**Bedside leg trainer: product brief**

**Who it is for**
- Patients who lie in bed after a stroke, an operation or long intensive care. Their legs must be cycled daily, and they can't be moved to a chair.
- Physiotherapists and nurses bring it to the bed, secure both legs and set the training.

**What it does**
- Motor-driven pedalling: it moves, assists or brakes the legs, 1 to 60 rpm, 10 N m continuous, 20 N m peak. It must give way to a spasm.
- Patients up to 135 kg: 12 kg of leg on each pedal, and a 60 N calf held at a chosen angle.
- Up to 150 N of leg weight can be taken off the pedals while the legs still move.
- Pedal radius from 60 mm or less to 100 mm or more.

**Fitting the bed**
- Free height under the bed: 150 mm. Width at most 600 mm.
- Powered height travel of at least 350 mm, with the pedal axis starting no higher than 1,050 mm. Powered reach of at least 140 mm.
- Pedals usable straight ahead and turned at least 40° to either side.

**Handling and safety**
- One person wheels it; at most 90 kg.
- Held still by foot, from the side away from the bed.
- Must not tip toward the bed in use.
- 230 V, 300 W. IEC 60601-1, including its push test. No mains voltage near the patient. One stop for staff, one for the patient.
- Frame and covers are wiped daily with disinfectant.

**Business**
- 120 a year, middle price.
- We are a ward-equipment maker with machining, plastics, sheet-metal, printing, welding and coating shops, and suppliers for castings, mouldings, extrusions, textiles, drives and electronics.

The designer's answer:

**What the brief comes down to**

x runs from the column's axis, negative toward the patient. The smallest pedal radius I offer is 50 mm, so the 20 N m peak can put 20 / 0.05 = 400 N on one sole. That short peak sizes everything from pedal to floor. The lasting load is 12 kg, or 118 N, a pedal.

**Getting over the bed without tipping**

1. **A low base, a column behind the bed's foot and a boom over the mattress.** A gantry across the bed would need feet on both sides, far wider than 600 mm. The base is 596 mm wide. Its spine, a folded 4 mm steel channel, tops out at 122 mm under a 150 mm bed and hides the floor lock.

2. **A bought three-stage column, 400 mm stroke.** At full reach a pedal lies 1,036 mm ahead of the column and the slings 1,344 mm. With 150 N in the slings, 43 N left on the other pedal and about 16.6 kg of head and arm, the moment is 400 × 1.036 + 43 × 0.936 + 150 × 1.344 + 163 × 0.92 ≈ 800 N m. I specify 1,000 N m. Raised, the stages still overlap by 464 mm, so the guides carry 800 / 0.464 = 1.7 kN. A two-stage column of the same closed height would keep 264 mm and load them with 3.0 kN.

3. **A powered boom, 160 mm of travel, 10° down toward the patient.** Rolling the whole machine for reach would mean unlocking it with legs strapped in. A 35 × 3 square tube slides in a 42 × 2 one, both cold-drawn S355, so no separate guide stops rotation. The outer tube is worst at the front rib: about 715 N m on 3,870 mm³, or 185 MPa. The slide runs in a PA12 bush and on an acetal ring.

4. **Reach drive.** Legs, head and arm weigh 398 N, about 0.7 m ahead of the bush with the slings loaded. Bush and ring lie 260 mm apart, so their reactions are about 1.5 and 1.1 kN. At a friction of 0.2 that makes 520 N, and the slope adds 69 N. The drive gives 900 N. Its Tr12x3 screw locks itself, so it needs no brake.

5. **A fifth castor in the nose and a 180 × 180 × 40 steel ballast plate under the column.** Both help to keep the loaded machine's centre of mass behind the front tipping line.

**Standing still while the patient pushes**

6. **Four rubber feet, not braked castors.** The front castors are under the bed, out of a foot's reach. One foot bar turns two tied cranks. Their rollers pass 12° over centre and press two hinged plates down, which lift the base 2 mm. The hinges take the push along the floor, so pedalling can't work the lock open.

**Driving legs that may push back**

7. **A back-drivable drive.** A worm gear would hold against a spasm. A 100 W brushless motor with 13:1 planetary gearing drives a 54/18 belt, 39:1 in all. Ten newton metres at 60 rpm is 63 W. A patient driving the motor feeds the same 63 W into a 100 W brake resistor.

8. **Motor beside the shaft.** The shaft must pass through to both cranks, so the belt lets an ordinary motor sit behind it in a 114 mm wide head.

9. **Shaft and spindle.** The sole's centre is 177 mm from the middle. The near 6004 bearing carries 400 × (177 + 14) / 28 = 2.7 kN. The C45 shaft's 13.9 mm square sees 47 N m, about 155 MPa. The pedal spindle sees 400 × 103 = 41 N m at its 12.3 mm undercut, 226 MPa, so it is 42CrMo4.

10. **A swivel held by form.** A push along the bed on one pedal twists the head with 400 × 0.177 = 71 N m. A 3 kN friction clamp at 26 mm radius holds only 3,000 × 0.15 × 2 × 0.026 = 23 N m. The same cam lever therefore presses a cone into one of three seats: straight ahead and 45° each way. That puts 71 / 0.026 = 2.7 kN across the lever's M8 stud; whether stud and cone hold it has to be worked out before release.

**Holding a leg that can't hold itself**

11. **Foot shell, calf cuff and slings.** The cuff swings 145° about the ankle. Its M6 knob must hold 60 × 0.146 = 8.8 N m, which takes 1.2 kN at 25 mm radius. Two newton metres by hand give about 1.7 kN.

12. **One sling arm with a crossbar, not two arms.** One latch serves both legs. Drawn out, 150 N at 638 mm gives 96 N m, so the latch carries about 1.7 kN in notches of two sector plates. The elastic cords double round sheaves that slide on the sleeve, which set each sling's height.

**Keeping 230 V away from the bed**

13. **Mains ends in the main housing.** A medical 24 V supply sits there under a drip roof. Both stop switches lie in series with the drive relay's coil. Each has a second contact that also disables every motor bridge, so a welded relay contact defeats neither. With a single contact the patient's stop would fail with the relay; the second one costs it a 4 mm cord instead of a 3.5 mm one.

14. **Cables.** Motor and signal cables run through slit bushes and a snap-open chain over the boom, then in a slack loop to the head. They can be laid in with plugs fitted.

**Making 120 a year**

- Frame and brackets: laser-cut steel, folded or welded, then powder-coated or zinc-plated. Flat blanks need no tools; folds keep an inside radius of one thickness on the main sheets.
- Covers and foot shells: vacuum-formed ABS, routed. Moulding tools wouldn't pay back. Forming asks for 3° of draft and open rims.
- Shafts, pins and hubs: turned. Cranks, nut carrier and swivel block: milled.
- Bush and screen case: printed in PA12, since both carry detail that would otherwise need a mould.
- Soft parts: cut flat from foam and webbing, then glued, riveted or sewn.
- Bought: column, spindle drive, crank motor, supply, touch computer, castors, feet, chain, knobs, bearings and belt.
- Spine, sleeve halves, frame floor and cheeks, rear foot plate and lock ties exceed our 300 mm tumbler. Their edges are broken 0.2 to 0.5 mm by hand before coating.

**Putting it together**

1. Weld and coat the base; fit lock levers and foot bar.
2. Bolt on column and ballast, then fit rollers, foot plates, ties, castors and sleeve.
3. Bolt on the frame, earth and resistor; slide in the boom from the rear.
4. Fit tray, screen post, tip bracket and the chain's two ends.
5. Build the head on the bench and bolt its swivel block to the tip.
6. Lay the cables, close the covers, fit screen, guard discs, cranks, pedals and sling arm. Snap the chain's links together round the cables, then fit the arm's sleeve and the slings.
7. Calibrate torque; test stops, spasm response, leakage and stability.

For service, two M3 screws hold the boom bush, which slides off forward once the head and tip bracket are off. Every cover half comes off from its own side, after its handle, or its crank and guard disc.

**Check against the brief**

- Speed and torque: met by rating, 60 rpm, 10 and 20 N m; smooth running at 1 rpm is to be tested. Spasm response: to be tested.
- Pedal radius: met, 50, 85 and 120 mm.
- Leg loads: sized for 12 kg a pedal, 60 N a calf and 150 N in the slings; strength to be tested.
- Under the bed: met, 122 mm rolling and 124 mm locked. Width: met, 596 mm with the head straight.
- Height: met, 400 mm, pedal axis from 922 mm with the boom in. Reach: met, 160 mm along the boom, 158 mm level, but **missed** with loaded slings, for which the controls allow only 40 mm.
- Turned pedals: the seats give 45° each way; use there stays open, since a peak may rock the machine onto a castor until the nose feet stand further apart.
- Mass: estimates run from 75 to 84 kg against 90 kg, without the larger nose; to be weighed with it, and wheeled by one person as a test.
- Foot-operated lock: met in layout; pedal effort to be tested. Holding still isn't shown: a 400 N push along the bed needs a floor friction of 400 / (736 + 236) = 0.41, to be tested wet; if the feet slip, their soles must change.
- Tipping toward the bed: **missed** by estimate at full reach with loaded slings, and at any reach if a strapped foot pulls along the bed at the peak: even with the column down, the boom out and that pedal at its lowest, that is 400 × 0.85 = 340 N m. With both legs on the pedals I estimate 150 N m in hand (213 with the boom in), and a 400 N peak straight down uses (400 − 118) × 0.436 = 123 N m of it. With 150 N in the slings, 744 mm ahead of the nose feet, the same peak uses 400 × 0.436 + 43 × 0.336 + 150 × 0.744 − 236 × 0.386 = 209 N m. Drawing the boom in to 40 mm of reach takes 756 × 0.118 = 89 N m off that and leaves 150 − (209 − 89) = 30 N m in hand. The controls therefore hold reach to 40 mm unless the staff confirm on the screen, for each session, that the slings stay empty. Sideways, the worst pose is the head turned 45°: the outer pedal then lies (275 + 50) × sin 45° + 177 × cos 45° = 355 mm to the side, while the nose feet stand 63 mm from the middle, so a peak may rock the machine onto a castor. The nose feet must stand further forward and further apart, which would also lift that limit on reach; how far has to be worked out for both poses and for that pull, and the larger nose adds mass. The model below has neither this nose nor the sling arm's switches yet, and both must be in before it is released.
- Push test: **missed**. 15 % of the weight at 1.5 m needs a tipping line 225 mm from the middle. The legs carry the castors 247 mm out, so with the castors trailing inward it is 247 − 20 = 227 mm, on a base 596 mm wide; a 522 mm base would give only 190 mm. That leaves 2 mm in hand, and only with the head straight: turned 45°, its roughly 10.6 kg, centred about 205 mm ahead of the swivel pin, move the machine's centre of mass 10.6 × 205 × sin 45° / 75 = 20 mm aside, more than a 600 mm base can make up. The machine must therefore carry the standard's marking against pushing permanently, printed on both main covers, which the model lacks so far, and be wheeled with its head straight and its column down. The miss stays open: the buyer must say whether the marking will do or the base may be wider.
- Supply: 230 V met; 300 W not shown, as the 24 V unit's 300 W peak draws more than that from the mains. How far the controller must limit the drives has to be worked out.
- Mains separation and stops: met in layout, the inlet 800 mm behind the pedal axis; leakage to be tested. The rest of IEC 60601-1, such as tilt and door sills, isn't shown yet and needs both sums and tests.
- Disinfectant on frame and covers: to be tested. Daily wiping: **missed** on the head's covers behind the guard discs, where no cloth gets into the 1 mm gap until the cranks come off. The discs must be made removable without them.
- Volume: suited to 120 a year. Price: not costed.

**Weak spots I accept, save where I ask for a change**

- Strength at 400 N is not proved. Boom bush, glide ring, tip socket and foot shell are the doubtful pieces; the first article is proof-loaded at full reach.
- The outer pedal bearing sees 400 × 90 / 16 = 2.25 kN, close to a 6001's static rating of about 2.4 kN. The pair must move further apart or grow a size.
- A bare crank would shear a finger against the head. A laser-cut aluminium guard disc, 276 mm across and 2 mm thick, therefore covers each crank's sweep and turns with it, clamped between crank and collar. It runs 1 mm off the head, so a push on its rim can make it brush the cover, and the crank must come off for cleaning behind it.
- The sling arm must be drawn out before the pedals turn, and raised to 45° before the head swivels. Switches must keep the crank motor off until the arm is drawn out and, whenever the head is turned, also raised, or strapped feet could be driven into it. Where they sit and how their leads follow the arm has to be worked out; until then this protection is **missed**. It stays in line with the boom, so the slings don't follow turned pedals.
- The foot straps are riveted fabric, so they can't come off for washing.

design.py (build123d, millimetres) builds the pieces and their assembly, and ends with product, the parts list, where each made piece names the folder of its shop programs. Its other words: bodies: what moves as one, the first standing still; joins: how the copies of a body hold; joints: a tree, each at 0 in the pose drawn; stops: copies that meet at the end of a range; loops: pins that close a linkage; couples: gears, screws, belts and cables; followers: pushed along until they touch; springs: their two ends; cables: drawn only; order: each copy with the way it comes from, and how far; show: about six seconds of the product at work; carries: the load of its use; yearly: how many are made in a year; spec: the ratings, loads, sizes and flows of such a product; drives: what moves each axis; tools: tool points with their payload; unit: two parts of one bought reducer or screw. Part 1 of 5:

FILE: design.py
"""Bedside leg trainer: a rolling base, a lifting column, a powered boom, a motor-driven crank with two foot shells, and a sling arm."""

from functools import cache
from math import asin, atan2, cos, degrees, hypot, pi, radians, sin, sqrt, tan

from build123d import *


X, Y, Z = Vector(1, 0, 0), Vector(0, 1, 0), Vector(0, 0, 1)
ADD, CUT, KEEP = Mode.ADD, Mode.SUBTRACT, Mode.INTERSECT
SIDES = (-1, 1)  # the patient's right and left
PITCH = {3: 0.5, 4: 0.7, 5: 0.8, 6: 1, 8: 1.25, 10: 1.5}
CLEAR = {3: 3.4, 4: 4.5, 5: 5.5, 6: 6.6, 8: 9, 10: 11}
CLINCH = {3: (4.2, 6.3, 1.5), 4: (5.4, 7.9, 2), 6: (8.7, 11, 4)}  # self-clinching nuts: hole, body, height
STANDOFF_D, DOWEL_GRIP = 4.2, 0.03  # a dowel's hole is reamed so much under size


def polar(radius, angle, about=(0, 0)):
    return about[0] + radius * cos(radians(angle)), about[1] + radius * sin(radians(angle))


def mirrored(x, y):
    return [(a * x, b * y) for a in SIDES for b in SIDES]


# Base
SPINE_FRONT, SPINE_REAR, SPINE_HALF, SPINE_T = -555, 228, 97, 4
BASE_LOW, SPINE_TOP = 30, 122
NOSE_TIP, NOSE_HALF, NOSE_HIGH, NOSE_KNEE, NOSE_T = -652, 58, 64, -588, 3
LEG_X, LEG_W, LEG_TOP, LEG_FLAT, LEG_DROP, LEG_T = (-475, 149), 105, 108, 143, 58, 3
CASTOR_Y, CASTOR_HIGH, CASTOR_WHEEL, CASTOR_TRAIL = 247, 72, 50, 20  # as far out as a wheel can swivel in the leg
CASTOR_PLATE, CASTOR_PLATE_T, CASTOR_TOP, CASTOR_BOLTS = (-37, 13), 10, (86, 40, 3), [(s * 34, 0) for s in SIDES]
SEAT_T, SEAT_BOLTS = 8, mirrored(55, 35)
BALLAST, BALLAST_T, BALLAST_BOLTS = 180, 40, [(s * 50, 0) for s in SIDES]
BALLAST_Z = SPINE_TOP - SPINE_T - SEAT_T - BALLAST_T
SLEEVE_HALF, SLEEVE_TOP, SLEEVE_T = (86, 67), 490, 3
SLEEVE_SCREW_Y, SLEEVE_SCREW_Z = 21, (149, 297, 445)

# Floor lock, about its pivot. Two tied cranks roll past centre and press two hinged plates down; these carry four feet, and their hinges take every push along the floor
LOCK_PIVOT, FRONT_PIVOT, LOCK_SWING, PAST_CENTRE, LOCK_PIN = (115, 72), -505, 70, 12, 10
LEVER_Y, LEVER_T, LEVER_NOSE = 49, 4, 17
FOOT_BAR, BAR_D, BAR_THREAD, PEG_L, PEG_SEAT = (35, 161), 22, 20, 56, 30
LEVER_BACK = ((15, 93), (45, 156))
ROLLER, ROLLER_D, ROLLER_PIN = polar(24, LOCK_SWING - 90 - PAST_CENTRE), 25, 12
LOCK_TAB, LOCK_EYE, LOCK_BOSS, FORK_HALF, TIE_Y, TIE_T = 36, 27, 11, LEVER_Y - 0.75, LEVER_Y + LEVER_T + 0.5, 5
FOOT_HINGES, FOOT_HINGE_Z, KNUCKLE, FOOT_PLATE_T = (-120, -380), 46, 20, 8  # rear and front; locked, both plates lie level
FLOOR_FEET, FLOOR_FOOT_D, SOLE_T, LOCK_LIFT = ((153, 145), (-600, 63)), 30, 5, 2  # in the rear legs and in the nose
FOOT_BEAM, SPRING_HOLE, SPRING_BAR, PIN_PORT, ROLLER_BORE, KNUCKLE_BORE = 40, 18, (4, 36), 20, ROLLER_PIN + 0.2, LOCK_PIN + 0.2

# Lifting column, a bought unit: half length, half width, bottom and top of each tube
OUTER, MIDDLE, INNER = (83, 63, SPINE_TOP, 796), (74, 54, 152, 856), (65, 45, 182, 922)
TUBE_WALL, CROWN, TUBE_R, PORT_DEPTH = 3, 4, 6, 20
CAP_T, CAP_LIP, CAP_EDGE, GLIDE_PLAY = 10, 1.5, 1, 0.1
END_T, GLIDE_T, TOP_T = 8, 40, 8
STAGE_DOWN, STAGE_UP = 20, 180  # each of the two stages; right down, 25 stays free for fingers over each cap
TUBE_RIB, TUBE_RIBS = 12, mirrored(OUTER[0] - 1.5, SLEEVE_SCREW_Y)  # behind the sleeve's screws
COLUMN_PORT, TUBE_PLAY = (-50, 0), 0.4
DECK = INNER[3] + TOP_T

# Main housing, about the middle of the column's top: corners as x, z, radius
HOUSING = [(-192, 145, 15), (-183, 90, 40), (-85, -19, 30), (269, -19, 15), (232, 236, 15)]
HOUSING_HALF, SHELL_T, SHELL_EDGE, DRAFT, SEAM = 64, 3, 14, 3, 0.5
RECESS_DEPTH, RECESS_MOUTH, RECESS_FLOOR, COVER_HOLE, HANDLE_HOLE, SHAFT_HOLE = 10, 22, 14, 5, 20, 32
SCREW_SEAT = RECESS_DEPTH - 0.05  # a formed floor comes a little thick
HOUSING_SCREWS = [(-108, 73), (78, 21), (218, 133)]
HANDLE_MID, HANDLE_SPAN, HANDLE_LEAN, HANDLE_HIGH, HANDLE_SEAT = (146, 95), 120, 19, 44, 19
HANDLE_BOLTS = [polar(s * HANDLE_SPAN / 2, 90 + HANDLE_LEAN, HANDLE_MID) for s in SIDES]
INLET_AT, INLET_CUT, BEZEL, BEZEL_T = (-28, 44), (47, 27), (61, 37), 2  # IEC 60320 C14 module
PLUG_X, ROCKER_X = 13, -15
STOP_AT, STOP_HOLE, GLAND_HOLE = (42, 82), 22.5, 12.5
HAND_STOP_AT, HAND_STOP_D, HAND_STOP_L, CLIP_HIGH, CLIP_RIVETS = (-35, 118), 28, 90, 21, [(s * 14, 0) for s in SIDES]
SEAM_STRIP = (84, 370, 20, 2)  # from and to along the housing's top, width and thickness
CHEEK_Y, CHEEK_T, FLOOR_T, FLOOR_X = 48, 3, 8, (-70, 245)
FRAME_BOLTS = [(x, s * 37) for x in (-40, 78) for s in SIDES]
EARTH_AT, TOOTHED_WASHER = (20, -32), (4.3, 8, 0.5)  # DIN 6798 A, on bare metal
EARTH_Z = FLOOR_T + TOOTHED_WASHER[2]
TRAY_X, TRAY_Y, TRAY_HIGH, TRAY_T, TRAY_SCREWS = (88, 240), -6, 128, 2, [(110, 22), (220, 22)]
BOARD, BOARD_T, BOARD_AT, BOARD_LIFT = (150, 100), 1.6, (163, 70), 8
BOARD_HOLES = [(x, s * 45) for x in (-70, 0, 70) for s in SIDES]
SUPPLY, SUPPLY_AT, SUPPLY_HOLES = (130, 43, 86), (168, 59), mirrored(55, 30)
SUPPLY_TERMINALS = {"earth": -28, "neutral": -18, "live": -8, "minus": 14, "plus": 24}
FRONT_SOCKETS = {"supply": -32, "lift": -16, "crank": 2, "hand stop": 22}  # along the board's front edge
TOP_SOCKETS = {"feedback": -46, "stop": -20, "reach": 16, "display": 34.5, "resistor": 53}  # along its top edge
PLUG_PEG, SMALL_PLUG_PEG = 6.6, 4.6  # Molex Mini-Fit Jr. and Micro-Fit
RESISTOR_AT, RESISTOR, RESISTOR_LUG = (22, 12), (65, 47.5, 24), 3.5  # HS100; frame and column are its heat sink
RESISTOR_HOLES = [(RESISTOR_AT[0] + x, RESISTOR_AT[1] + y) for x, y in mirrored(17.5, 18.5)]
VENTS, VENT_PITCH = (135, 3), 30  # the first and how many

# Screen, about its hinge
HINGE_AT, HINGE_BORE, TILT = (233, 254), 6.2, (-55, 35)
DISC_HIGH, HINGE_WASHER, STOP_D, STOP_L = 0.7, (6.4, 18, 1.6), 5, 36  # ISO 7093 washers
CASE, CASE_HALF, CASE_WALL, BACK_T = (-47, 29, -19, 245), 130, 3, 2
WINDOW, DISPLAY = (213, 160), (236, 180)
CASE_MID = (CASE[1] + CASE[3]) / 2
EAR_SCREWS = [(s * 16, -99) for s in SIDES]  # tie the ears to the metal back
BACK_SCREWS, DISPLAY_SCREWS = mirrored(121, 99) + EAR_SCREWS, mirrored(50, 50)  # VESA 100
POST_HALF, POST_FOOT, POST_SCREWS, EAR_Y, EAR_T, EAR_R, STOP_R = 10, -62, (-36, -16), 11.5, 8, 14, 9.5
BRIDGE_X, BRIDGE_SCREWS, BRIDGE_DROP = (-46, -6), (-37, -15), 20

# Boom, about the outer tube's mouth, x rearward along it. Both tubes are cold-drawn seamless (EN 10305-1), sized inside and without a bead
MOUTH, BOOM_SLOPE = (-401, 1005), 10
BOOM, BOOM_WALL, BOOM_L, SLIDE, SLIDE_WALL, SLIDE_END = 42, 2, 470, 35, 3, 435
REACH_OUT, REACH_SCREW, REACH_LEAD = 160, 12, 3
RIB_X, RIB_T, RIB_BOLTS, RIB_PORTS, CABLE_HOLE = 290, 6, mirrored(33, 14), [(s * 34.5, -2) for s in SIDES], 18
REACH_MOTOR_SCREWS = [polar(14, a) for a in (45, 135, 225, 315)]
RING_T, CARRIER_L, CARRIER_FLANGE, CARRIER_SCREW, CARRIER_CHAMFER, BOOM_PLAY = 10, 25, 13, -15, 0.8, 0.3
NUT_BODY, NUT_FLANGE, NUT_BOLTS = (18, 20), (34, 5), [polar(13, a) for a in (45, 135, 225, 315)]  # diameter and length
REACH_THREAD, REACH_COLLAR = 220, (22, 12)  # DIN 103 and DIN 705 A
STUB_L = BOOM_L - SLIDE_END - CARRIER_FLANGE - NUT_FLANGE[1]
BOOM_BUSH_L, BUSH_PLAY = 40, 0.2  # the bush lies on the tube's floor
BUSH_TAB_L, BUSH_TAB_W, BUSH_TAB_T, TAB_RELIEF = 38, 24, 2, (10, 0.4)  # the tab is relieved at its root, so that it gives to the tube's wall
BUSH_SCREWS = [(x, 0) for x in (16, 32)]  # under the tube
SOCKET, SOCKET_SCREWS, FLANGE_T, TIP_BOLTS = (-108, -62), (-98, -72), 5, [(s * 34, z) for s in SIDES for z in (-6, 20)]
SOCKET_TOP = BOOM / 2 + 0.5
SOCKET_PLATE_T, SOCKET_NUT = 8, (44, 24, 12)  # the slide's floor is clamped between them
CHAIN_SEAT, CHAIN_SEAT_HALF, CHAIN_SEAT_T, SEAT_SCREWS, TIP_SCREWS = (262, 284), 20, 20, [(273, s * 15) for s in SIDES], [(-98, s * 8) for s in SIDES]
LINK, LINK_HIGH, LINK_HALF, LINK_INSIDE, LOOP_R, ROLLING = 20, 13, 10, 7, 28, range(7, 19)  # the links that the loop rolls over
CHAIN_RUN = [(CHAIN_SEAT[1] + 7, 47.6), (525, 59, LOOP_R), (521, 124, LOOP_R), (190, 51, 900), (30, 34.5, 900), (-75, 34.5)]

# Swivel, about its pin; heights above the floor. Two ears reach out of the head, over and under a block on the boom's tip
SWIVEL_X, SWIVEL_SWING, CLEVIS_Z, CLEVIS_T, PIN, PIN_THREAD = -553, 45, (945, 1033), 5, 12, 13
CLEVIS_HALF, UPPER_EAR, LOWER_EAR = 19.5, (25, 24), (48, 30)  # half width at the head; length behind the pin and half width there
BLOCK_FRONT, BLOCK_HALF, BLOCK_FLANGE, FLANGE_HALF, BLOCK_SCREW, SWIVEL_PLAY = -14, 21, 7, 42, (22, 65), 0.3
CLAMP_R, CLAMP_STUD, CLAMP_SLOT, CONE_BORE = 26, 19, 8.5, 8.2
CLAMP_SEATS, CLAMP_SEAT, CONE_T, CONE_DEPTH = [polar(CLAMP_R, k * SWIVEL_SWING) for k in (-1, 0, 1)], 14, 3, 1.6  # the cam presses a cone into one of three seats
CAM_R, CAM_THROW, CAM_PAST, CAM_OPEN, CAM_HALF, CAM_PIVOT = 9, 2.2, 6, 90, 8, 9  # shut, the cam lies past its dead centre
CAM_CENTRE = polar(CAM_THROW, 90 + CAM_PAST)
CAM_DROP, CAM_STROKE = CONE_T + CAM_R + CAM_CENTRE[1], CAM_CENTRE[1] - polar(CAM_THROW, 90 + CAM_PAST - CAM_OPEN)[1]
CLEVIS_MID, THRUST_WASHER = sum(CLEVIS_Z) / 2, (13, 24, 2.5)

# Crank head, about the crank's axis
CRANK_AT, HEAD_HALF, NOSE_R, HEAD_SLOPE, HEAD_TOP, HEAD_REAR = (-828, 962), 57, 54, 31, 104, 228
HEAD = [(-NOSE_R / tan(radians(HEAD_SLOPE / 2)), -NOSE_R, NOSE_R), (HEAD_REAR, -NOSE_R, 40), (HEAD_REAR, HEAD_TOP, 45),
        ((HEAD_TOP - NOSE_R / cos(radians(HEAD_SLOPE))) / tan(radians(HEAD_SLOPE)), HEAD_TOP, 150)]
HEAD_SCREWS, HEAD_PORT = [(106, 74), (161, -22), (68, 13)], 160
HEAD_PORT_SIZE, HEAD_CABLES = (16, 12), {-1: 6, 1: 5}  # motor and signals
PLATE_Y, PLATE_T, NECK = 20, 4, (181, 221)
NECK_MID, NECK_HIGH = CLEVIS_MID - CRANK_AT[1], CLEVIS_Z[1] - CLEVIS_Z[0] - 2 * CLEVIS_T
NECK_ROWS = (NECK[0] + 9, NECK[1] - 9)
NECK_SCREWS = [(x, NECK_MID + s * 15) for x in NECK_ROWS for s in SIDES]
CLEVIS_SCREWS = [(CRANK_AT[0] + x - SWIVEL_X, s * 10) for x in NECK_ROWS for s in SIDES]  # about the swivel's pin
BELT_PITCH, BELT_W, TEETH, BELT_SPAN, BELT_ANGLE, BELT_Y = 5, 20, (54, 18), 144.7, 11, -39  # GT3 475-5MGT-20
MOTOR_AT, MOTOR_SCREWS = polar(BELT_SPAN, BELT_ANGLE), [polar(20, BELT_ANGLE + a) for a in (45, 135, 225, 315)]
MOTOR_SOCKET, SENSOR_L = (2, -40, 24, -25), 28
HOUSING_BOLTS, INDEX_AT, MAGNET_R = [polar(25.5, a) for a in (45, 135, 225, 315)], (38, 0), 36
SHAFT, SQUARE, KEY, KEY_L, CRANK_Y, CRANK_T = 19, 14, 6, 16, 60, 14
PULLEY_HUB, PULLEY_LAND = 32, (26, 1)  # the large pulley's hub; diameter and height of its land on the bearing's inner ring
CRANK_RADII, CRANK_R, CRANK_ANGLE = (50, 85, 120), 85, 26
SHAFT_COLLAR, SHAFT_THREAD, SHAFT_SQUARE, KEY_DEPTH, SPINDLE_HEX = 25, 18, SQUARE - 0.1, 3.5, 17
SHAFT_SEAT, MOTOR_KEY, MOTOR_KEY_L, MOTOR_KEY_DEPTH = 20.01, 4, 14, 2.5  # 20 k5 for a 6004
CRANK_WASHER = (8.4, 24, 2)  # ISO 7093
CRANK_GUARD = (SHAFT + 0.1, 2 * CRANK_RADII[-1] + 36, 2)  # bore, diameter and thickness
PEDAL_THREAD, PEDAL_PITCH = 14.29, 1.27  # 9/16-20 to ISO 6695: left-handed on the left

# Loads of use: the drive's peak torque in N m, all on one pedal at the least radius; the share of a 135 kg patient's leg that lies on a pedal; a calf's weight in N
PEAK_TORQUE, LEG_KG, CALF_FORCE = 20, 12, 60
PEDAL_FORCE = 1000 * PEAK_TORQUE / CRANK_RADII[0]

# Pedal, about its pivot, x toward the toes
TOES_UP = {-1: 30, 1: 65}
PEDALS_ALIKE = TOES_UP[-1] - TOES_UP[1]
PEDAL_HUB, PEDAL_HUB_D, HUB_BOLTS = (83, 107), 46, [polar(18.5, a) for a in (45, 135, 225, 315)]
BRACKET_T, SOLE, FOOT, FOOT_HALF, FOOT_Y, FOOT_WALL, LINER_T = 4, -50, (-160, 120), 57, 177, 4, 4
HEEL_HIGH, HEEL_FLARE, FOOT_FLOOR = 104, 22, SOLE + FOOT_WALL
FOOT_DRAFT, FOOT_EDGE, TRIM_R = 3, 9, 6.5  # for the forming tool and the router
SOLE_SCREWS = [(x, s * 28) for x in (-55, 5) for s in SIDES]
STRAP_T, RIVET_PITCH, RIVET_PAD, SHELL_RIVET_HOLE, RIVET_SEAT = 2, 24, (42, 16, 3), 4.3, 0.3  # a formed wall comes a little thick
INSTEP_STRAP, TOE_STRAP = ((-42, -18), 22, 48, 82), ((52, -27), 10, 42, 52)  # foot, lean, width, height

# Calf rest, about its hinge by the ankle: x along the calf, z toward the calf's back. A knob clamps it at any angle, from folded under the heel to 20 degrees of dorsiflexion
CALF_HINGE, CALF_HANG, DORSIFLEXION, CALF_PIN, STAY_T = (-127, 61), 215, 20, 8, 4
CALF_UPRIGHT, CALF_SET = CALF_HANG - 90, {-1: 0, 1: 40}  # from the folded end: square to the sole, and as each is clamped
CALF_SWING, CALF_CLAMP = CALF_UPRIGHT + DORSIFLEXION, (25, 134)  # the clamp's radius and angle on the bracket
CALF_SCREW, CALF_WASHER, CALF_KNOB, QUADRANT_W, QUADRANT_HUB = 6, (6.4, 18, 1.6), (32, 16), 26, 36  # ISO 7093 washer
TROUGH, TROUGH_HALF, TROUGH_BACK, TROUGH_WRAP, TROUGH_T, TROUGH_RIVETS, CALF_LINER_T = (106, 186), 60, 72, 105, 3, (122, 172), 5
TROUGH_WING = [(168, 0, 24), (58, 0, 11), (98, 36, 40)]  # its rim from the side, between the two ends of its back
STAY_HALF, STAY_BAND, STAY_R = 9, (108, 134), 50
TROUGH_R = TROUGH_HALF - STAY_HALF
CALF_STRAP = ((152, TROUGH_BACK - TROUGH_R), 55, 22, 78)

# Sling arm, about its pivot
ARM_AT, ARM_SWING, ARM_BUSH, TIP_CHEEK_Y, TIP_CHEEK_T = (-548, 1100), (0, 90), 16, 21, 4
CABLE_PORT = (54, -54)
SECTOR_R, SECTOR_T, NOTCHES = 62, 5, (0, 45, 90)
ARM_STOP, ARM_STOP_D, RIVET_NUT = (28, 230), 10, (11, 13, 16)  # hole, head and length of an M8 rivet nut
ARM, ARM_WALL, ARM_X, ARM_Z, ARM_ROOT = (25, 45), 3, (-385, -28), 33.4, -47
ARM_GLIDES, GLIDE_PEG = [(-372, 20), (-256, 20)], 5
SLIDER, SLIDER_WALL, SLIDER_Z, ARM_OUT = (40, 50), 2, 33, 190
SLIDER_TIP = [(-420, 58), (-446, 44), (-443, 37), (-399, 8)]
TOP_KNOBS, SIDE_KNOB, TOP_SLOT_END, KNOB_SLOT, CORD_HOLE = (-362, -294), -300, -70, 8.5, (-405, 36)
SIDE_SLOT, SHEAVE_TRAVEL, SHEAVE_PARKED, SHEAVE_NUT = 190, 135, 85, (16, 5)  # a sheave's travel lifts its sling twice as far
SHEAVE_PEG, SLEEVE_STOP = SIDE_SLOT - SHEAVE_TRAVEL, TOP_SLOT_END - ARM_OUT + 0.4
CROSSBAR, CROSSBAR_BACK = (30, 214, 4), 19
CROSSBAR_TILT = degrees(atan2(SLIDER_TIP[0][1] - SLIDER_TIP[1][1], SLIDER_TIP[0][0] - SLIDER_TIP[1][0]))
PULLEY_AHEAD, PULLEY_Y, PULLEY_DROP, PULLEY_D, PULLEY_W, PULLEY_PIN, FORK_GAP, FORK_T, CORD = 4, 82, 27, 43, 12, 6, 13, 3, 6
CORD_R = PULLEY_D / 2 - 1
LATCH_ANGLE, LATCH, LATCH_T, LATCH_TRAVEL, LATCH_EYE, LATCH_KNOB, TAIL_T = -25, (53, 65), 6, 11, 47, 105, 3
TAG_EYE, TONGUE, TONGUE_HOLE, LATCH_FORK_Y = 13, 6.5, 2.5, 6.5
LATCH_SCREWS = [(sum(LATCH) / 2, s * 6) for s in SIDES]

# Slings, about the cord's end
SLING_TOP, SLING_TURN, CORD_TRAVEL = {-1: 806, 1: 826}, {-1: 20, 1: 25}, 220
HOOK_L, RING_DROP, RING_WIRE = 58, 85, 4
SLING_WEB, SLING_LEG, SLING_TIP, SLING_CROTCH = 20, 182, (86, 150), 54  # a side: its straps' width, its length, the tip of its hem, where its straps part
SLING_R, PAD_W, PAD_T = 20, 72, 4  # the narrow padded band under the leg
EYE_R, EYE_CLOSE, EYE_FLAT, SLING_SPREAD = RING_WIRE / 2 + 0.1, 28, 2.7, 9  # the webbing's eye round the ring
EYE_NECK = (EYE_R + 2 * STRAP_T) * cos(radians(EYE_CLOSE)) - EYE_FLAT * sin(radians(EYE_CLOSE)), (EYE_R + 2 * STRAP_T) * sin(radians(EYE_CLOSE)) + EYE_FLAT * cos(radians(EYE_CLOSE))
SLING_FLAT, SLING_DEPTH = polar(SLING_R + 2 * STRAP_T, 180 - SLING_SPREAD, polar(SLING_LEG, 90 - SLING_SPREAD, EYE_NECK))  # a corner's centre, beside and under the ring's bar


# Features that many pieces share

def at(point, way=Z, x=None):
    """A place whose z points along way."""
    return Location(Plane(point, x_dir=x, z_dir=way))


def figure(*corners):
    """A polygon; a corner's third number rounds it, or chamfers it if negative."""
    with BuildSketch() as sketch:
        Polygon(*[c[:2] for c in corners], align=None)
        for x, y, size in (c for c in corners if len(c) > 2 and c[2]):
            corner = sketch.vertices().sort_by_distance((x, y, 0))[0]
            fillet(corner, size) if size > 0 else chamfer(corner, -size)
    return sketch.sketch


def oblong(x0, y0, x1, y1, r=0):
    return figure((x0, y0, r), (x1, y0, r), (x1, y1, r), (x0, y1, r))


def centred(w, h, r=0, about=(0, 0)):
    return oblong(about[0] - w / 2, about[1] - h / 2, about[0] + w / 2, about[1] + h / 2, r)


def discs(d, *centres):
    with BuildSketch() as sketch:
        with Locations(*(centres or [(0, 0)])):
            Circle(d / 2)
    return sketch.sketch


def slot(a, b, w):
    with BuildSketch() as sketch:
        with Locations(((a[0] + b[0]) / 2, (a[1] + b[1]) / 2)):
            SlotCenterToCenter(hypot(b[0] - a[0], b[1] - a[1]), w, rotation=degrees(atan2(b[1] - a[1], b[0] - a[0])))
    return sketch.sketch


def arc_slot(r, start, sweep, w):
    with BuildSketch() as sketch:
        SlotArc(Edge.make_circle(r, start_angle=start, end_angle=start + sweep), w)
    return sketch.sketch


def hexagon(flats):
    return figure(*[polar(flats / sqrt(3), 60 * k) for k in range(6)])


def upward(sketch, z0, z1, mode=ADD):
    """Extrudes an x-y sketch."""
    extrude(Plane.XY.offset(z0) * sketch, abs(z1 - z0), dir=Z * (z1 - z0), mode=mode)


def across(sketch, y0, y1, mode=ADD):
    """Extrudes an x-z sketch."""
    extrude(Plane.XZ.offset(-y0) * sketch, abs(y1 - y0), dir=Y * (y1 - y0), mode=mode)


def along(sketch, x0, x1, mode=ADD):
    """Extrudes a y-z sketch."""
    extrude(Plane.YZ.offset(x0) * sketch, abs(x1 - x0), dir=X * (x1 - x0), mode=mode)


def turned(*corners, place=Location(), mode=ADD):
    """Revolves an outline of radii and heights about the z of place."""
    revolve(place * (Plane.XZ * figure(*corners)), Axis(place), mode=mode)


def drill(points, way, d, depth, mode=CUT):
    with Locations(*[at(p, way) for p in points]):
        Cylinder(d / 2, depth, align=(Align.CENTER, Align.CENTER, Align.MIN), mode=mode)


def tap(points, way, m, depth):
    """A blind thread; its tap drill goes three pitches deeper."""
    drill(points, way, m, depth)
    drill(points, way, round(m - PITCH[m] + 0.01, 1), depth + 3 * PITCH[m])


def countersink(points, way, m, depth):
    """Clearance hole and seat for ISO 10642."""
    drill(points, way, CLEAR[m], depth)
    with Locations(*[at(p, way) for p in points]):
        Cone(1.12 * m, 0, 1.12 * m, align=(Align.CENTER, Align.CENTER, Align.MIN), mode=CUT)


def on_z(points, z):
    return [(x, y, z) for x, y in points]


def on_y(points, y, about=(0, 0)):
    return [(about[0] + x, y, about[1] + z) for x, z in points]


def on_x(points, x):
    return [(x, y, z) for y, z in points]


def sheet(face, sketch, t):
    """A flat part of a folded piece: t thick along the plane's normal."""
    extrude(face * sketch, t, dir=face.z_dir)


def fold(face, a, b, angle, t, r=None):
    """Bends the sheet on that plane along its edge from a to b (the sheet lies to the left; positive goes toward the normal).
    Gives the flange's plane: origin at b, x toward a, y away from the bend."""
    a, b, z = face.from_local_coords(a), face.from_local_coords(b), face.z_dir
    x, r = (b - a).normalized(), r or t
    axis = Axis(a + z * (t + r), -x) if angle > 0 else Axis(a - z * r, x)
    revolve(Face(Wire.make_polygon([a, b, b + z * t, a + z * t])), axis, abs(angle))
    swing = lambda v: v.rotate(Axis((0, 0, 0), axis.direction), abs(angle))
    return Plane(axis.position + swing(b - axis.position), x_dir=-x, z_dir=swing(z))


def channel(half, top, bottom, t, r=None):
    """The section of a folded U whose web lies at top."""
    r, inside = r or t, top + (t if bottom > top else -t)
    return figure((-half, bottom), (-half, top, r + t), (half, top, r + t), (half, bottom), (half - t, bottom), (half - t, inside, r), (t - half, inside, r), (t - half, bottom))


def box_tube(w, h, wall, about=(0, 0)):
    with BuildSketch() as sketch:
        add(centred(w, h, wall + 2, about))
        add(centred(w - 2 * wall, h - 2 * wall, 2, about), mode=CUT)
    return sketch.sketch


def inset(corners, d):
    """The corners of an anticlockwise polygon, d further in; d may be a list, one for the side that leaves each corner."""
    d, out = d if isinstance(d, list) else [d] * len(corners), []
    for k, (x, y, *r) in enumerate(corners):
        u, v = ((Vector(q[:2]) - Vector(p[:2])).normalized() for p, q in ((corners[k - 1], corners[k]), (corners[k], corners[(k + 1) % len(corners)])))
        shift = (v * d[k - 1] - u * d[k]) / u.cross(v).Z
        out.append((x + shift.X, y + shift.Y, *[size - d[k] for size in r]))
    return out


def ring(bore, d, length, edge=0):
    with BuildPart() as part:
        turned((bore / 2, 0, -edge), (d / 2, 0, -edge), (d / 2, length, -edge), (bore / 2, length, -edge))
    return part.part


def clip_pin(d, groove, clip, grip, rim=3):
    """A pin with a DIN 6799 groove; its head stands out by the rim."""
    r, end = d / 2 - 0.05, grip + clip + 0.05
    with BuildPart() as part:
        turned((0, -2.5), (d / 2 + rim, -2.5, -0.5), (d / 2 + rim, 0), (r, 0), (r, grip), (groove / 2, grip), (groove / 2, end), (r, end), (r, end + 2, -0.3), (0, end + 2))
    return part.part


def nut_pin(grip):
    """A headed pivot pin with an M10 end."""
    r = PIN / 2 - 0.03
    with BuildPart() as part:
        turned((0, -4), (9, -4, 3), (9, 0), (r, 0), (r, grip, -0.3), (4, grip), (4, grip + 3), (5, grip + 3), (5, grip + 3 + PIN_THREAD, -1), (0, grip + 3 + PIN_THREAD))
    return part.part


# Base

def lever_stop():
    """The height at which the lowered levers meet the rear plate."""
    (x0, z0), (x1, z1) = (polar(hypot(x, z), degrees(atan2(z, x)) - LOCK_SWING, LOCK_PIVOT) for x, z in LEVER_BACK)
    return z0 + (z1 - z0) * (SPINE_REAR - x0) / (x1 - x0)


def make_spine():
    rear, bend = SPINE_REAR - SPINE_T, SPINE_TOP - 2 * SPINE_T
    with BuildPart() as part:
        along(channel(SPINE_HALF, SPINE_TOP, BASE_LOW, SPINE_T), SPINE_FRONT, rear)
        for s in SIDES:
            across(figure((SPINE_FRONT, BASE_LOW), (SPINE_FRONT, bend - 4), (SPINE_FRONT - 3.6, bend - 4), (NOSE_KNEE, BASE_LOW)), s * SPINE_HALF, s * (SPINE_HALF - SPINE_T))
            upward(oblong(LOCK_PIVOT[0] - LEVER_NOSE, s * (LEVER_Y - 0.75), rear, s * (LEVER_Y + LEVER_T + 0.75)), bend, SPINE_TOP, CUT)
        across(centred(FOOT_BEAM + 8, 44, 4, (FLOOR_FEET[0][0], BASE_LOW)), -SPINE_HALF, SPINE_HALF, CUT)  # into the rear legs
        pins = [(x + ROLLER[0], LOCK_PIVOT[1] + ROLLER[1]) for x in (LOCK_PIVOT[0], FRONT_PIVOT)] + [(x, FOOT_HINGE_Z) for x in FOOT_HINGES]
        drill(on_y(pins, SPINE_HALF), -Y, PIN_PORT, SPINE_T)  # the floor lock's long pins go in here
        drill(on_z(SEAT_BOLTS, SPINE_TOP), -Z, CLEAR[8], SPINE_T)
        drill(on_z(BALLAST_BOLTS, SPINE_TOP), -Z, CLEAR[8], SPINE_T)
    return part.part


def make_rear_plate():
    with BuildPart() as part:
        along(figure((-SPINE_HALF, BASE_LOW), (SPINE_HALF, BASE_LOW), (SPINE_HALF, SPINE_TOP, 2 * SPINE_T), (-SPINE_HALF, SPINE_TOP, 2 * SPINE_T)), 0, SPINE_T)
        for s in SIDES:
            along(oblong(s * (LEVER_Y - 0.75), lever_stop(), s * (LEVER_Y + LEVER_T + 0.75), SPINE_TOP), 0, SPINE_T, CUT)
    return part.part


def make_nose():
    """One blank: a sloping top, a front and two slanted cheeks. Its origin lies on the floor under the spine's front edge."""
    tip, t = NOSE_TIP - SPINE_FRONT, NOSE_T
    root, point, knee = Vector(0, SPINE_HALF, SPINE_TOP), Vector(tip, NOSE_HALF, NOSE_HIGH), Vector(NOSE_KNEE - SPINE_FRONT, SPINE_HALF, BASE_LOW)
    slope = Vector(tip, 0, NOSE_HIGH - SPINE_TOP).normalized()
    top = Plane((0, 0, SPINE_TOP), x_dir=slope, z_dir=slope.cross(Y))
    normal = (point - root).cross(knee - root).normalized()
    cheek, front = top.z_dir.get_angle(normal), top.z_dir.get_angle(X)
    toe = Vector(tip, point.Y + normal.Z * (NOSE_HIGH - BASE_LOW) / normal.Y, BASE_LOW)
    back = lambda angle: 2 * t * tan(radians(angle / 2))
    sided = lambda p, s: Vector(p.X, s * p.Y, p.Z)
    flat = lambda face, points: [tuple(face.to_local_coords(p))[:2] for p in points]
    a, b, c, d = inset(flat(top, [sided(root, -1), sided(point, -1), point, root]), [back(cheek), back(front), back(cheek), 3.3])
    with BuildPart() as part:
        sheet(top, figure(a, b, c, d), t)
        for s, edge in ((-1, (a, b)), (1, (c, d))):
            face = fold(top, *edge, cheek, t)
            span = hypot(edge[1][0] - edge[0][0], edge[1][1] - edge[0][1])
            low = flat(face, [sided(toe + (knee - toe).normalized() * 3, s), sided(knee + (toe - knee).normalized() * 2.9, s)])
            sheet(face, figure((0, 0), (span, 0), *sorted(low, reverse=True)), t)
        face = fold(top, b, c, front, t)
        low = flat(face, [sided(toe - Y * 2.5, s) for s in SIDES])
        sheet(face, figure((0, 0), (c[1] - b[1], 0), *sorted(low, reverse=True)), t)
    return part.part


def make_leg():
    """Its origin lies on the floor at the spine's side; y points outward."""
    t, half = LEG_T, LEG_W / 2
    flat, back = half - 2 * t, 2 * t * tan(radians(22.5))
    slope, end = LEG_DROP * sqrt(2) - 2 * back, LEG_FLAT + LEG_DROP
    top = Plane.XY.offset(LEG_TOP - t)
    with BuildPart() as part:
        across(channel(half, LEG_TOP, BASE_LOW, t), 0, LEG_FLAT - back)
        for s in SIDES:
            along(figure((LEG_FLAT - back, BASE_LOW), (end, BASE_LOW), (end, LEG_TOP - LEG_DROP), (LEG_FLAT + 3 * t, LEG_TOP - 3 * t),
                         (LEG_FLAT - back, LEG_TOP - 3 * t)), s * half, s * (half - t))
        face = fold(top, (flat, LEG_FLAT - back), (-flat, LEG_FLAT - back), -45, t)
        wide = t - 0.3
        sheet(face, figure((0, 0), (2 * flat, 0), (2 * flat, 8), (2 * flat + wide, 12), (2 * flat + wide, slope), (-wide, slope), (-wide, 12), (0, 8)), t)
        face = fold(face, (2 * flat + wide, slope), (-wide, slope), -45, t)
        sheet(face, oblong(0, 0, 2 * (flat + wide), LEG_TOP - LEG_DROP - back - BASE_LOW), t)
    return part.part


def make_castor_plate():
    half = LEG_W / 2 - LEG_T
    with BuildPart() as part:
        upward(oblong(-half, CASTOR_PLATE[0], half, CASTOR_PLATE[1]), 0, CASTOR_PLATE_T)
        drill(on_z(CASTOR_BOLTS, 0), Z, 8, CASTOR_PLATE_T)
    return part.part


def make_bulkhead():  # its arch clears the nose castor and the floor lock
    half, top = SPINE_HALF - SPINE_T, SPINE_TOP - SPINE_T
    side = [(66, CASTOR_HIGH - 2, 8), (82, 58, 5), (82, BASE_LOW), (half, BASE_LOW), (half, top, -6)]
    with BuildPart() as part:
        along(figure(*side, *[(-c[0], *c[1:]) for c in reversed(side)]), 0, SPINE_T)
    return part.part


def make_seat_plate():
    with BuildPart() as part:
        upward(centred(170, 160, 10), -SEAT_T, 0)
        drill(on_z(SEAT_BOLTS, 0), -Z, CLEAR[8], SEAT_T)
        drill(on_z(BALLAST_BOLTS, 0), -Z, 8, SEAT_T)
    return part.part


def make_ballast():
    with BuildPart() as part:
        upward(centred(BALLAST, BALLAST), 0, BALLAST_T)
        drill(on_z(SEAT_BOLTS, 0), Z, 22, BALLAST_T)
        drill(on_z(BALLAST_BOLTS, 0), Z, CLEAR[8], BALLAST_T)
    return part.part


def make_sleeve_half():
    with BuildPart() as part:
        upward(channel(SLEEVE_HALF[0], -SLEEVE_HALF[1], -0.25, SLEEVE_T), 0, SLEEVE_TOP - SPINE_TOP)
        drill([(-SLEEVE_HALF[0], -SLEEVE_SCREW_Y, z - SPINE_TOP) for z in SLEEVE_SCREW_Z], X, CLEAR[4], 2 * SLEEVE_HALF[0])
    return part.part


def make_castor_stem():
    t = CASTOR_TOP[2]
    with BuildPart() as part:
        upward(centred(*CASTOR_TOP[:2], 12), -t, 0)
        turned((0, -t), (20, -t), (20, -7), (5, -7), (5, -13.2), (9, -13.2), (9, -15), (0, -15))
        drill(on_z(CASTOR_BOLTS, 0), -Z, CLEAR[8], t)
    return part.part


def make_castor_fork():
    axle = (CASTOR_TRAIL, CASTOR_WHEEL / 2 - CASTOR_HIGH)
    with BuildPart() as part:
        turned((5.05, -7.05), (20, -7.05), (20, -13.1), (5.05, -13.1))
        for s in SIDES:
            across(figure((-14, -13), (15, -13), (axle[0] + 10, axle[1] - 8, 7), (axle[0] - 9, axle[1] - 8, 7)), s * 10, s * 12.5)
        across(discs(8, axle), -14, 14)
    return part.part


def make_castor_wheel():
    r = CASTOR_WHEEL / 2
    with BuildPart() as part:
        turned((4.05, -9.8), (9, -9.8), (9, -6), (r - 7, -6), (r - 7, -9), (r, -9, 3), (r, 9, 3), (r - 7, 9), (r - 7, 6), (9, 6), (9, 9.8), (4.05, 9.8))
    return part.part


# Floor lock

def lock_fork(top, wide):
    """A folded fork that hangs under the spine, about its pins."""
    t, root = SPINE_T, top - 4 * SPINE_T
    along(channel(FORK_HALF, top, root, t), -wide, wide)
    for s in SIDES:
        across(figure((-wide, root), (-LOCK_BOSS, 0), (LOCK_BOSS, 0), (wide, root)), s * FORK_HALF, s * (FORK_HALF - t))
        across(discs(2 * LOCK_BOSS), s * FORK_HALF, s * (FORK_HALF - t))
    drill([(0, -FORK_HALF, 0)], Y, LOCK_PIN, 2 * FORK_HALF)


def make_lock_bracket():  # the spring hooks into its tongue
    t, top = SPINE_T, SPINE_TOP - SPINE_T - LOCK_PIVOT[1]
    half, tip = 4.5, top - 2 * t - LOCK_EYE + 4.5
    with BuildPart() as part:
        lock_fork(top, 15)
        upward(figure((15, -12), (LOCK_TAB - 4, -half), (LOCK_TAB, -half), (LOCK_TAB, half), (LOCK_TAB - 4, half), (15, 12)), top - t, top)
        tab = fold(Plane.XY.offset(top - t), (LOCK_TAB, -half), (LOCK_TAB, half), -90, t)
        sheet(tab, figure((0, 0), (2 * half, 0), (2 * half, tip, 4), (0, tip, 4)), t)
        drill([(LOCK_TAB + t, 0, LOCK_EYE)], X, 3, t)
    return part.part


def make_foot_hanger():
    with BuildPart() as part:
        lock_fork(SPINE_TOP - SPINE_T - FOOT_HINGE_Z, 22)
    return part.part


def make_lock_lever():
    with BuildPart() as part:
        across(figure((-LEVER_NOSE, 0), (-LEVER_NOSE, 112, 40), polar(BAR_D / 2, 135, FOOT_BAR), LEVER_BACK[1], LEVER_BACK[0], (14, 14, 8),
                      polar(LOCK_BOSS - 0.2, 40, ROLLER), polar(LOCK_BOSS - 0.2, 250, ROLLER), polar(LEVER_NOSE - 0.4, 250)), 0, LEVER_T)
        across(discs(2 * LEVER_NOSE - 0.4), 0, LEVER_T)
        across(discs(BAR_D + 1, FOOT_BAR), 0, LEVER_T)
        across(discs(2 * LOCK_BOSS, ROLLER), 0, LEVER_T)
        drill(on_y([FOOT_BAR], 0), Y, CLEAR[8], LEVER_T)
        drill(on_y([ROLLER], 0), Y, ROLLER_PIN, LEVER_T)
        drill([(0, 0, 0)], Y, LOCK_PIN, LEVER_T)
    return part.part


def make_lock_link():
    with BuildPart() as part:
        across(slot((0, 0), ROLLER, 2 * LOCK_BOSS), 0, LEVER_T)
        drill(on_y([ROLLER], 0), Y, ROLLER_PIN, LEVER_T)
        drill([(0, 0, 0)], Y, LOCK_PIN, LEVER_T)
    return part.part


def make_lock_tie():  # it passes under the cranks' pins
    end, r = FRONT_PIVOT - LOCK_PIVOT[0], LOCK_BOSS
    with BuildPart() as part:
        across(figure((r, -r, r - 1), (r, r, r - 1), (-5, r, 8), (-13, 3, 6), (end + 13, 3, 6), (end + 5, r, 8), (end - r, r, r - 1), (end - r, -r, r - 1)), 0, TIE_T)
        drill([(0, 0, 0), (end, 0, 0)], Y, ROLLER_PIN, TIE_T)
    return part.part


ROLLER_GRIP, KNUCKLE_GRIP, KNUCKLE_HALF = 2 * (TIE_Y + TIE_T) + 0.25, 2 * FORK_HALF + 0.5, FORK_HALF - SPINE_T - 0.4
PLATE_TOP, PLATE_UNDER = -KNUCKLE / 2, -KNUCKLE / 2 - FOOT_PLATE_T
SPRING_X = [x + LOCK_TAB + 1.5 * SPINE_T for x in (LOCK_PIVOT[0], FRONT_PIVOT)]
FOOT_DROP = FOOT_HINGE_Z + PLATE_UNDER + LOCK_LIFT - SOLE_T


def make_lock_roller():
    return ring(ROLLER_BORE, ROLLER_D, 2 * LEVER_Y - 1, 0.5)


def make_roller_pin():  # pressed into the tie under its head
    seat = ROLLER_PIN / 2 + 0.02
    with BuildPart() as part:
        add(clip_pin(ROLLER_PIN, 9, 1.1, ROLLER_GRIP))
        turned((0, 0), (seat, 0), (seat, TIE_T - 1), (ROLLER_PIN / 2 - 0.05, TIE_T), (0, TIE_T))
    return part.part


def make_knuckle_pin():
    return clip_pin(LOCK_PIN, 8, 1, KNUCKLE_GRIP)


def make_foot_knuckle():
    with BuildPart() as part:
        across(centred(KNUCKLE, KNUCKLE), -KNUCKLE_HALF, KNUCKLE_HALF)
        drill([(0, -KNUCKLE_HALF, 0)], Y, KNUCKLE_BORE, 2 * KNUCKLE_HALF)
    return part.part


def from_hinge(k, x):
    return abs(x - FOOT_HINGES[k])


def floor_feet(k):
    return [(from_hinge(k, FLOOR_FEET[k][0]), s * FLOOR_FEET[k][1]) for s in SIDES]


def foot_plate(k, *half):
    """About its hinge, x toward its feet."""
    half = [(-KNUCKLE, KNUCKLE_HALF, 4), (KNUCKLE, KNUCKLE_HALF, 10), *half]
    upward(figure(*[(c[0], -c[1], *c[2:]) for c in half], *reversed(half)), PLATE_UNDER, PLATE_TOP)
    drill([(from_hinge(k, SPRING_X[k]), 0, PLATE_TOP)], -Z, SPRING_HOLE, FOOT_PLATE_T)
    drill(on_z(floor_feet(k), PLATE_TOP), -Z, 10, FOOT_PLATE_T)


def make_rear_foot_plate():
    (x, y), beam, r = floor_feet(0)[1], FOOT_BEAM / 2, FLOOR_FOOT_D / 2
    with BuildPart() as part:
        foot_plate(0, (45, 22, 20), (x - 85, 22, 20), (x - 52, LEVER_Y, 10), (x - beam, LEVER_Y + 10, 15), (x - r, y + r, 12), (x + r, y + r, 12), (x + beam + 3, LEVER_Y, 30))
    return part.part


def make_front_foot_plate():  # forked round the nose castor
    (x, y), r = floor_feet(1)[1], FLOOR_FOOT_D / 2
    with BuildPart() as part:
        foot_plate(1, (95, LEVER_Y, 20), (x - 70, y + r, 20), (x + r, y + r, r - 0.5), (x + r, y - r, r - 0.5), (x - 60, y - r, 44))
        upward(oblong(26, -28, 66, 28, 10), PLATE_UNDER, PLATE_TOP, CUT)
    return part.part


def make_spring_bar():  # the spring hooks round it, under the plate's hole
    with BuildPart() as part:
        upward(centred(*SPRING_BAR), -SPRING_BAR[0], 0)
    return part.part


def make_lock_bar():
    with BuildPart() as part:
        turned((0, -LEVER_Y), (BAR_D / 2, -LEVER_Y, -0.5), (BAR_D / 2, LEVER_Y, -0.5), (0, LEVER_Y))
        for s in SIDES:
            tap([(0, 0, s * LEVER_Y)], Z * -s, 8, BAR_THREAD)
    return part.part


def make_foot_peg():
    with BuildPart() as part:
        turned((CLEAR[8] / 2, 0), (BAR_D / 2, 0, -0.5), (BAR_D / 2, PEG_L, -1.5), (7, PEG_L), (7, PEG_SEAT), (CLEAR[8] / 2, PEG_SEAT))
    return part.part


LOCK_GRIP = SPINE_T + 0.75 + LEVER_T + 0.25


def make_lock_pin():
    return clip_pin(LOCK_PIN, 8, 1, LOCK_GRIP)


def make_floor_foot():
    r = FLOOR_FOOT_D / 2
    with BuildPart() as part:
        turned((0, -FOOT_DROP), (r, -FOOT_DROP), (r, 3 - FOOT_DROP), (7, 9 - FOOT_DROP), (5, 9 - FOOT_DROP), (5, FOOT_PLATE_T + 3, -0.6), (0, FOOT_PLATE_T + 3))
        upward(hexagon(13), 9 - FOOT_DROP, 16 - FOOT_DROP)
    return part.part


def make_floor_grip():
    with BuildPart() as part:
        turned((0, -FOOT_DROP), (FLOOR_FOOT_D / 2, -FOOT_DROP), (FLOOR_FOOT_D / 2, -FOOT_DROP - SOLE_T, 1), (0, -FOOT_DROP - SOLE_T))
    return part.part


def plate_tilt(k):
    """How far a foot plate rises behind its roller when the lock is released."""
    x, z = from_hinge(k, (LOCK_PIVOT[0], FRONT_PIVOT)[k] + ROLLER[0]), LOCK_PIVOT[1] + ROLLER[1] - FOOT_HINGE_Z
    return degrees(atan2(z, x) - asin((ROLLER_D - KNUCKLE) / 2 / hypot(x, z)))


def plate_place(k):
    return Location((FOOT_HINGES[k], 0, FOOT_HINGE_Z), (0, 0, 180 * k)) * Rot(0, -plate_tilt(k), 0)


def spring_bar_place(k):
    return plate_place(k) * Pos(from_hinge(k, SPRING_X[k]), 0, PLATE_UNDER)


def lock_spring_ends(k):
    return spring_bar_place(k).position + Z * 0.3, Vector(SPRING_X[k], 0, LOCK_PIVOT[1] + LOCK_EYE)


LOCK_SPRING, LATCH_SPRING = (1.8, 15, 47), (1, 10, 28)  # wire, outside and free length


def coil(size, ends):
    return ring(size[1] - 2 * size[0], size[1], round((ends[1] - ends[0]).length, 1))


def make_lock_spring():
    return coil(LOCK_SPRING, lock_spring_ends(0))


def make_front_lock_spring():
    return coil(LOCK_SPRING, lock_spring_ends(1))


# Column

def ports(stage):
    return mirrored(stage[0] - TUBE_R, stage[1] - 9.5)


def column_outline(stage, more=0):
    """Flat front and rear, crowned sides."""
    a, b = stage[0] + more, stage[1] + more
    with BuildSketch() as sketch:
        with BuildLine():
            for s in SIDES:
                ThreePointArc((-a, s * (b - CROWN)), (0, s * b), (a, s * (b - CROWN)))
                Line((s * a, CROWN - b), (s * a, b - CROWN))
        make_face()
        fillet(sketch.vertices(), max(TUBE_R + more, 1))
    return sketch.sketch

def column_tube(stage, low, high):
    """A stage, hollow between these heights; the motor and telescopic spindle inside the unit are left out"""
    with BuildSketch() as bore:
        add(column_outline(stage, -TUBE_WALL))
        if stage == OUTER:
            add(discs(TUBE_RIB, *TUBE_RIBS), mode=CUT)
    upward(column_outline(stage), *stage[2:])
    upward(bore.sketch, low, high, CUT)


def column_glides(stage, guide):
    with BuildSketch() as pads:
        add(column_outline(guide, -TUBE_WALL - GLIDE_PLAY))
        add([column_outline(stage, -1), discs(TUBE_RIB + 2, *TUBE_RIBS)], mode=CUT)
    upward(pads.sketch, stage[2], stage[2] + GLIDE_T)


def sleeve_threads(side):
    return [(side * OUTER[0], s * SLEEVE_SCREW_Y, z) for s in SIDES for z in SLEEVE_SCREW_Z]


def make_outer_tube():
    with BuildPart() as part:
        column_tube(OUTER, OUTER[2] + END_T, OUTER[3])
        drill(on_z(SEAT_BOLTS, OUTER[2]), Z, 8, END_T)
        for s in SIDES:
            drill(sleeve_threads(s), X * -s, 4, OUTER[0] - MIDDLE[0])
    return part.part


def make_middle_tube():
    with BuildPart() as part:
        column_tube(MIDDLE, MIDDLE[2] + END_T, MIDDLE[3])
        column_glides(MIDDLE, OUTER)
    return part.part


def make_inner_tube():
    with BuildPart() as part:
        column_tube(INNER, INNER[2], INNER[3] - PORT_DEPTH - 5)
        column_glides(INNER, MIDDLE)
        drill(on_z(ports(INNER), INNER[3]), -Z, 6, PORT_DEPTH)
    return part.part


def rim_cap(stage, inner):
    with BuildPart() as part:
        upward(column_outline(stage, CAP_LIP), 0, CAP_T)
        fillet(part.edges().group_by(Axis.Z)[-1], CAP_EDGE)
        upward(column_outline(inner, GLIDE_PLAY), 0, CAP_T, CUT)
    return part.part


def make_outer_cap():
    return rim_cap(OUTER, MIDDLE)


def make_middle_cap():
    return rim_cap(MIDDLE, INNER)


def make_top_plate():
    with BuildPart() as part:
        upward(oblong(-INNER[0] - 4, -CHEEK_Y, 92, CHEEK_Y, 8), -TOP_T, 0)
        countersink(on_z(ports(INNER), 0), -Z, 6, TOP_T)
        drill(on_z(FRAME_BOLTS, 0), -Z, 8, TOP_T)
        drill(on_z([COLUMN_PORT], 0), -Z, CABLE_HOLE, TOP_T)
    return part.part


# Main housing

def from_boom(x, z, origin=(0, DECK)):
    """A point of the boom's side view, measured from another origin."""
    px, pz = polar(hypot(x, z), degrees(atan2(z, x)) + BOOM_SLOPE, MOUTH)
    return px - origin[0], pz - origin[1]


def shell_body(corners, half, side, screws, wall=0, past=0):
    """One half of a cover as a solid, wall inside its skin, and past beyond its rim."""
    lean, face = tan(radians(DRAFT)), side * (half - wall)
    mouth, floor = RECESS_MOUTH / 2 + wall * 0.7, RECESS_FLOOR / 2 + wall * 0.7
    with BuildPart() as part:
        extrude(Plane.XZ.offset(side * past) * figure(*inset(corners, wall - past * lean)), half - wall + past, dir=Y * side, taper=DRAFT)
        fillet(part.faces().sort_by(Axis((0, 0, 0), Y * side))[-1].edges(), SHELL_EDGE - wall)
        for point in on_y(screws, face):
            turned((0, 1), (mouth + 6, 1), (mouth + 6, 0), (mouth, 0, 4.5 - wall), (floor, -RECESS_DEPTH, 1.5 + wall), (0, -RECESS_DEPTH), place=at(point, Y * side), mode=CUT)
    return part.part


def shell(corners, half, side, screws):
    with BuildPart() as part:
        add(shell_body(corners, half, side, screws))
        add(shell_body(corners, half, side, screws, SHELL_T, 1), mode=CUT)
        split(bisect_by=Plane(Y * side * SEAM / 2, z_dir=Y * side))
        drill(on_y(screws, side * half), Y * -side, COVER_HOLE, RECESS_DEPTH + SHELL_T + 1)
    return part.part


def vents():
    return [VENTS[0] + k * VENT_PITCH for k in range(VENTS[1])]


def housing_notches():
    """Openings in the rim, as two ends, width and depth: column, boom, cable chain, screen post, and three vents."""
    boom = [from_boom(x, 0) for x in (205, 240)]
    chain = [from_boom(x, 36) for x in (CHAIN_SEAT[0] - 26, CHAIN_SEAT[1] + 1)]
    return [((-INNER[0] - 2, -17), (INNER[0] + 2, -17), 24, INNER[1] + 2), (*boom, BOOM + 3, BOOM / 2 + 1.5), (*chain, 22, 27),
            ((HINGE_AT[0] - 46, 222), (HINGE_AT[0] - 6, 230), 16, POST_HALF + 1), *[((x - 4.5, -17), (x + 4.5, -17), 18, 35) for x in vents()]]


def band(a, b, w):
    n = (Vector(b) - Vector(a)).normalized().cross(Z) * (w / 2)
    return figure(*[(p[0] + s * n.X, p[1] + s * n.Y) for p, s in ((a, 1), (b, 1), (b, -1), (a, -1))])


def housing_shell(side, *openings):
    with BuildPart() as part:
        add(shell(HOUSING, HOUSING_HALF, side, HOUSING_SCREWS))
        for a, b, w, depth in housing_notches():
            across(band(a, b, w), -side, side * depth, CUT)
        drill(on_y(HANDLE_BOLTS, side * HOUSING_HALF), Y * -side, HANDLE_HOLE, SHELL_T)
        for opening in openings:
            across(opening, side * HOUSING_HALF, side * (HOUSING_HALF - SHELL_T), CUT)
    return part.part


def inlet_opening():
    return centred(INLET_CUT[0] + 0.4, INLET_CUT[1] + 0.4, 3, INLET_AT)


def make_housing_shell_right():
    return housing_shell(-1, inlet_opening())


def stop_openings():
    """For the stop button, the hand stop's gland and the rivets of its clip."""
    return discs(STOP_HOLE, STOP_AT), discs(GLAND_HOLE, INLET_AT), discs(4.2, *[(HAND_STOP_AT[0] + x, HAND_STOP_AT[1]) for x, _ in CLIP_RIVETS])


def make_housing_shell_left():
    return housing_shell(1, *stop_openings())


def make_seam_strip():  # stuck under the right shell's top; the left shell closes over it
    start, end, width, t = SEAM_STRIP
    fall = width / 2 * tan(radians(DRAFT))
    with BuildPart() as part:
        along(figure((0, 0), (-width / 2, -fall), (-width / 2, -fall - t), (0, -t), (width / 2, -fall - t), (width / 2, -fall)), start, end)
    return part.part


def make_frame_floor():
    with BuildPart() as part:
        upward(oblong(FLOOR_X[0], -CHEEK_Y, FLOOR_X[1], CHEEK_Y), 0, FLOOR_T)
        upward(oblong(122, 2, 208, 32, 8), 0, FLOOR_T, CUT)
        for x in (VENTS[0] - VENT_PITCH, *vents()):  # staggered against the shells' vents, so that nothing falls straight through
            upward(slot((x + VENT_PITCH / 2, -29), (x + VENT_PITCH / 2, -15), 14), 0, FLOOR_T, CUT)
        drill(on_z(RESISTOR_HOLES, 0), Z, 4, FLOOR_T)
        drill(on_z(FRAME_BOLTS, 0), Z, CLEAR[8], FLOOR_T)
        drill(on_z(TRAY_SCREWS, 0), Z, CLEAR[4], FLOOR_T)
        drill(on_z([COLUMN_PORT], 0), Z, CABLE_HOLE, FLOOR_T)
        drill(on_z([EARTH_AT], 0), Z, 4, FLOOR_T)
    return part.part


def bridge_bolts():
    return [(HINGE_AT[0] + x, HINGE_AT[1] + POST_FOOT - BRIDGE_DROP) for x in BRIDGE_SCREWS]


def make_frame_cheek():
    with BuildPart() as part:
        across(figure((FLOOR_X[0] - 8, 0, 5), (FLOOR_X[1] + 5, 0, 5), (227, 192, 8), (90, 188, 30), (-135, 141, 8), (-135, 68, 15)), 0, CHEEK_T)
        across(centred(INLET_CUT[0] + 9, INLET_CUT[1] + 9, 5, INLET_AT), 0, CHEEK_T, CUT)
        across(discs(40, STOP_AT), 0, CHEEK_T, CUT)
        across(figure((168, 75, 8), (222, 40, 8), (208, 118, 8), (150, 140, 8)), 0, CHEEK_T, CUT)
        drill(on_y(HOUSING_SCREWS, 0), Y, CLINCH[4][0], CHEEK_T)
        drill(on_y(HANDLE_BOLTS, 0), Y, CLINCH[6][0], CHEEK_T)
        drill(on_y(bridge_bolts(), 0), Y, CLEAR[4], CHEEK_T)
    return part.part


def rib_window():
    """The boom's tube lies on its floor."""
    return centred(BOOM + TUBE_PLAY, BOOM + TUBE_PLAY, BOOM_WALL + 1.5, (0, TUBE_PLAY / 2))


def make_front_rib():
    with BuildPart() as part:
        along(oblong(-CHEEK_Y, -45, CHEEK_Y, 14), 0, RIB_T)
        along(rib_window(), 0, RIB_T, CUT)
        along(discs(CABLE_HOLE, *RIB_PORTS), 0, RIB_T, CUT)
    return part.part


def make_rear_rib():
    with BuildPart() as part:
        along(oblong(-CHEEK_Y, -40, CHEEK_Y, 27), -RIB_T, 0)
        along(rib_window(), -RIB_T, 0, CUT)
        drill(on_x(RIB_BOLTS, 0), -X, 5, RIB_T)
    return part.part


def make_cable_bush():  # slit, so that it goes round a lead whose plug has passed the hole
    r = CABLE_HOLE / 2
    with BuildPart() as part:
        turned((r - 1.5, 1.5, 0.7), (r + 2, 1.5), (r + 2, 0), (r + 0.25, 0), (r + 0.25, -RIB_T, -0.5), (r - 1.5, -RIB_T))
        upward(oblong(0, -0.15, r + 2, 0.15), -RIB_T, 1.5, CUT)
    return part.part


def make_boom_tube():
    with BuildPart() as part:
        along(box_tube(BOOM, BOOM, BOOM_WALL), 0, BOOM_L)
        drill(on_z(BUSH_SCREWS, -BOOM / 2), Z, 3, BOOM_WALL)
    return part.part
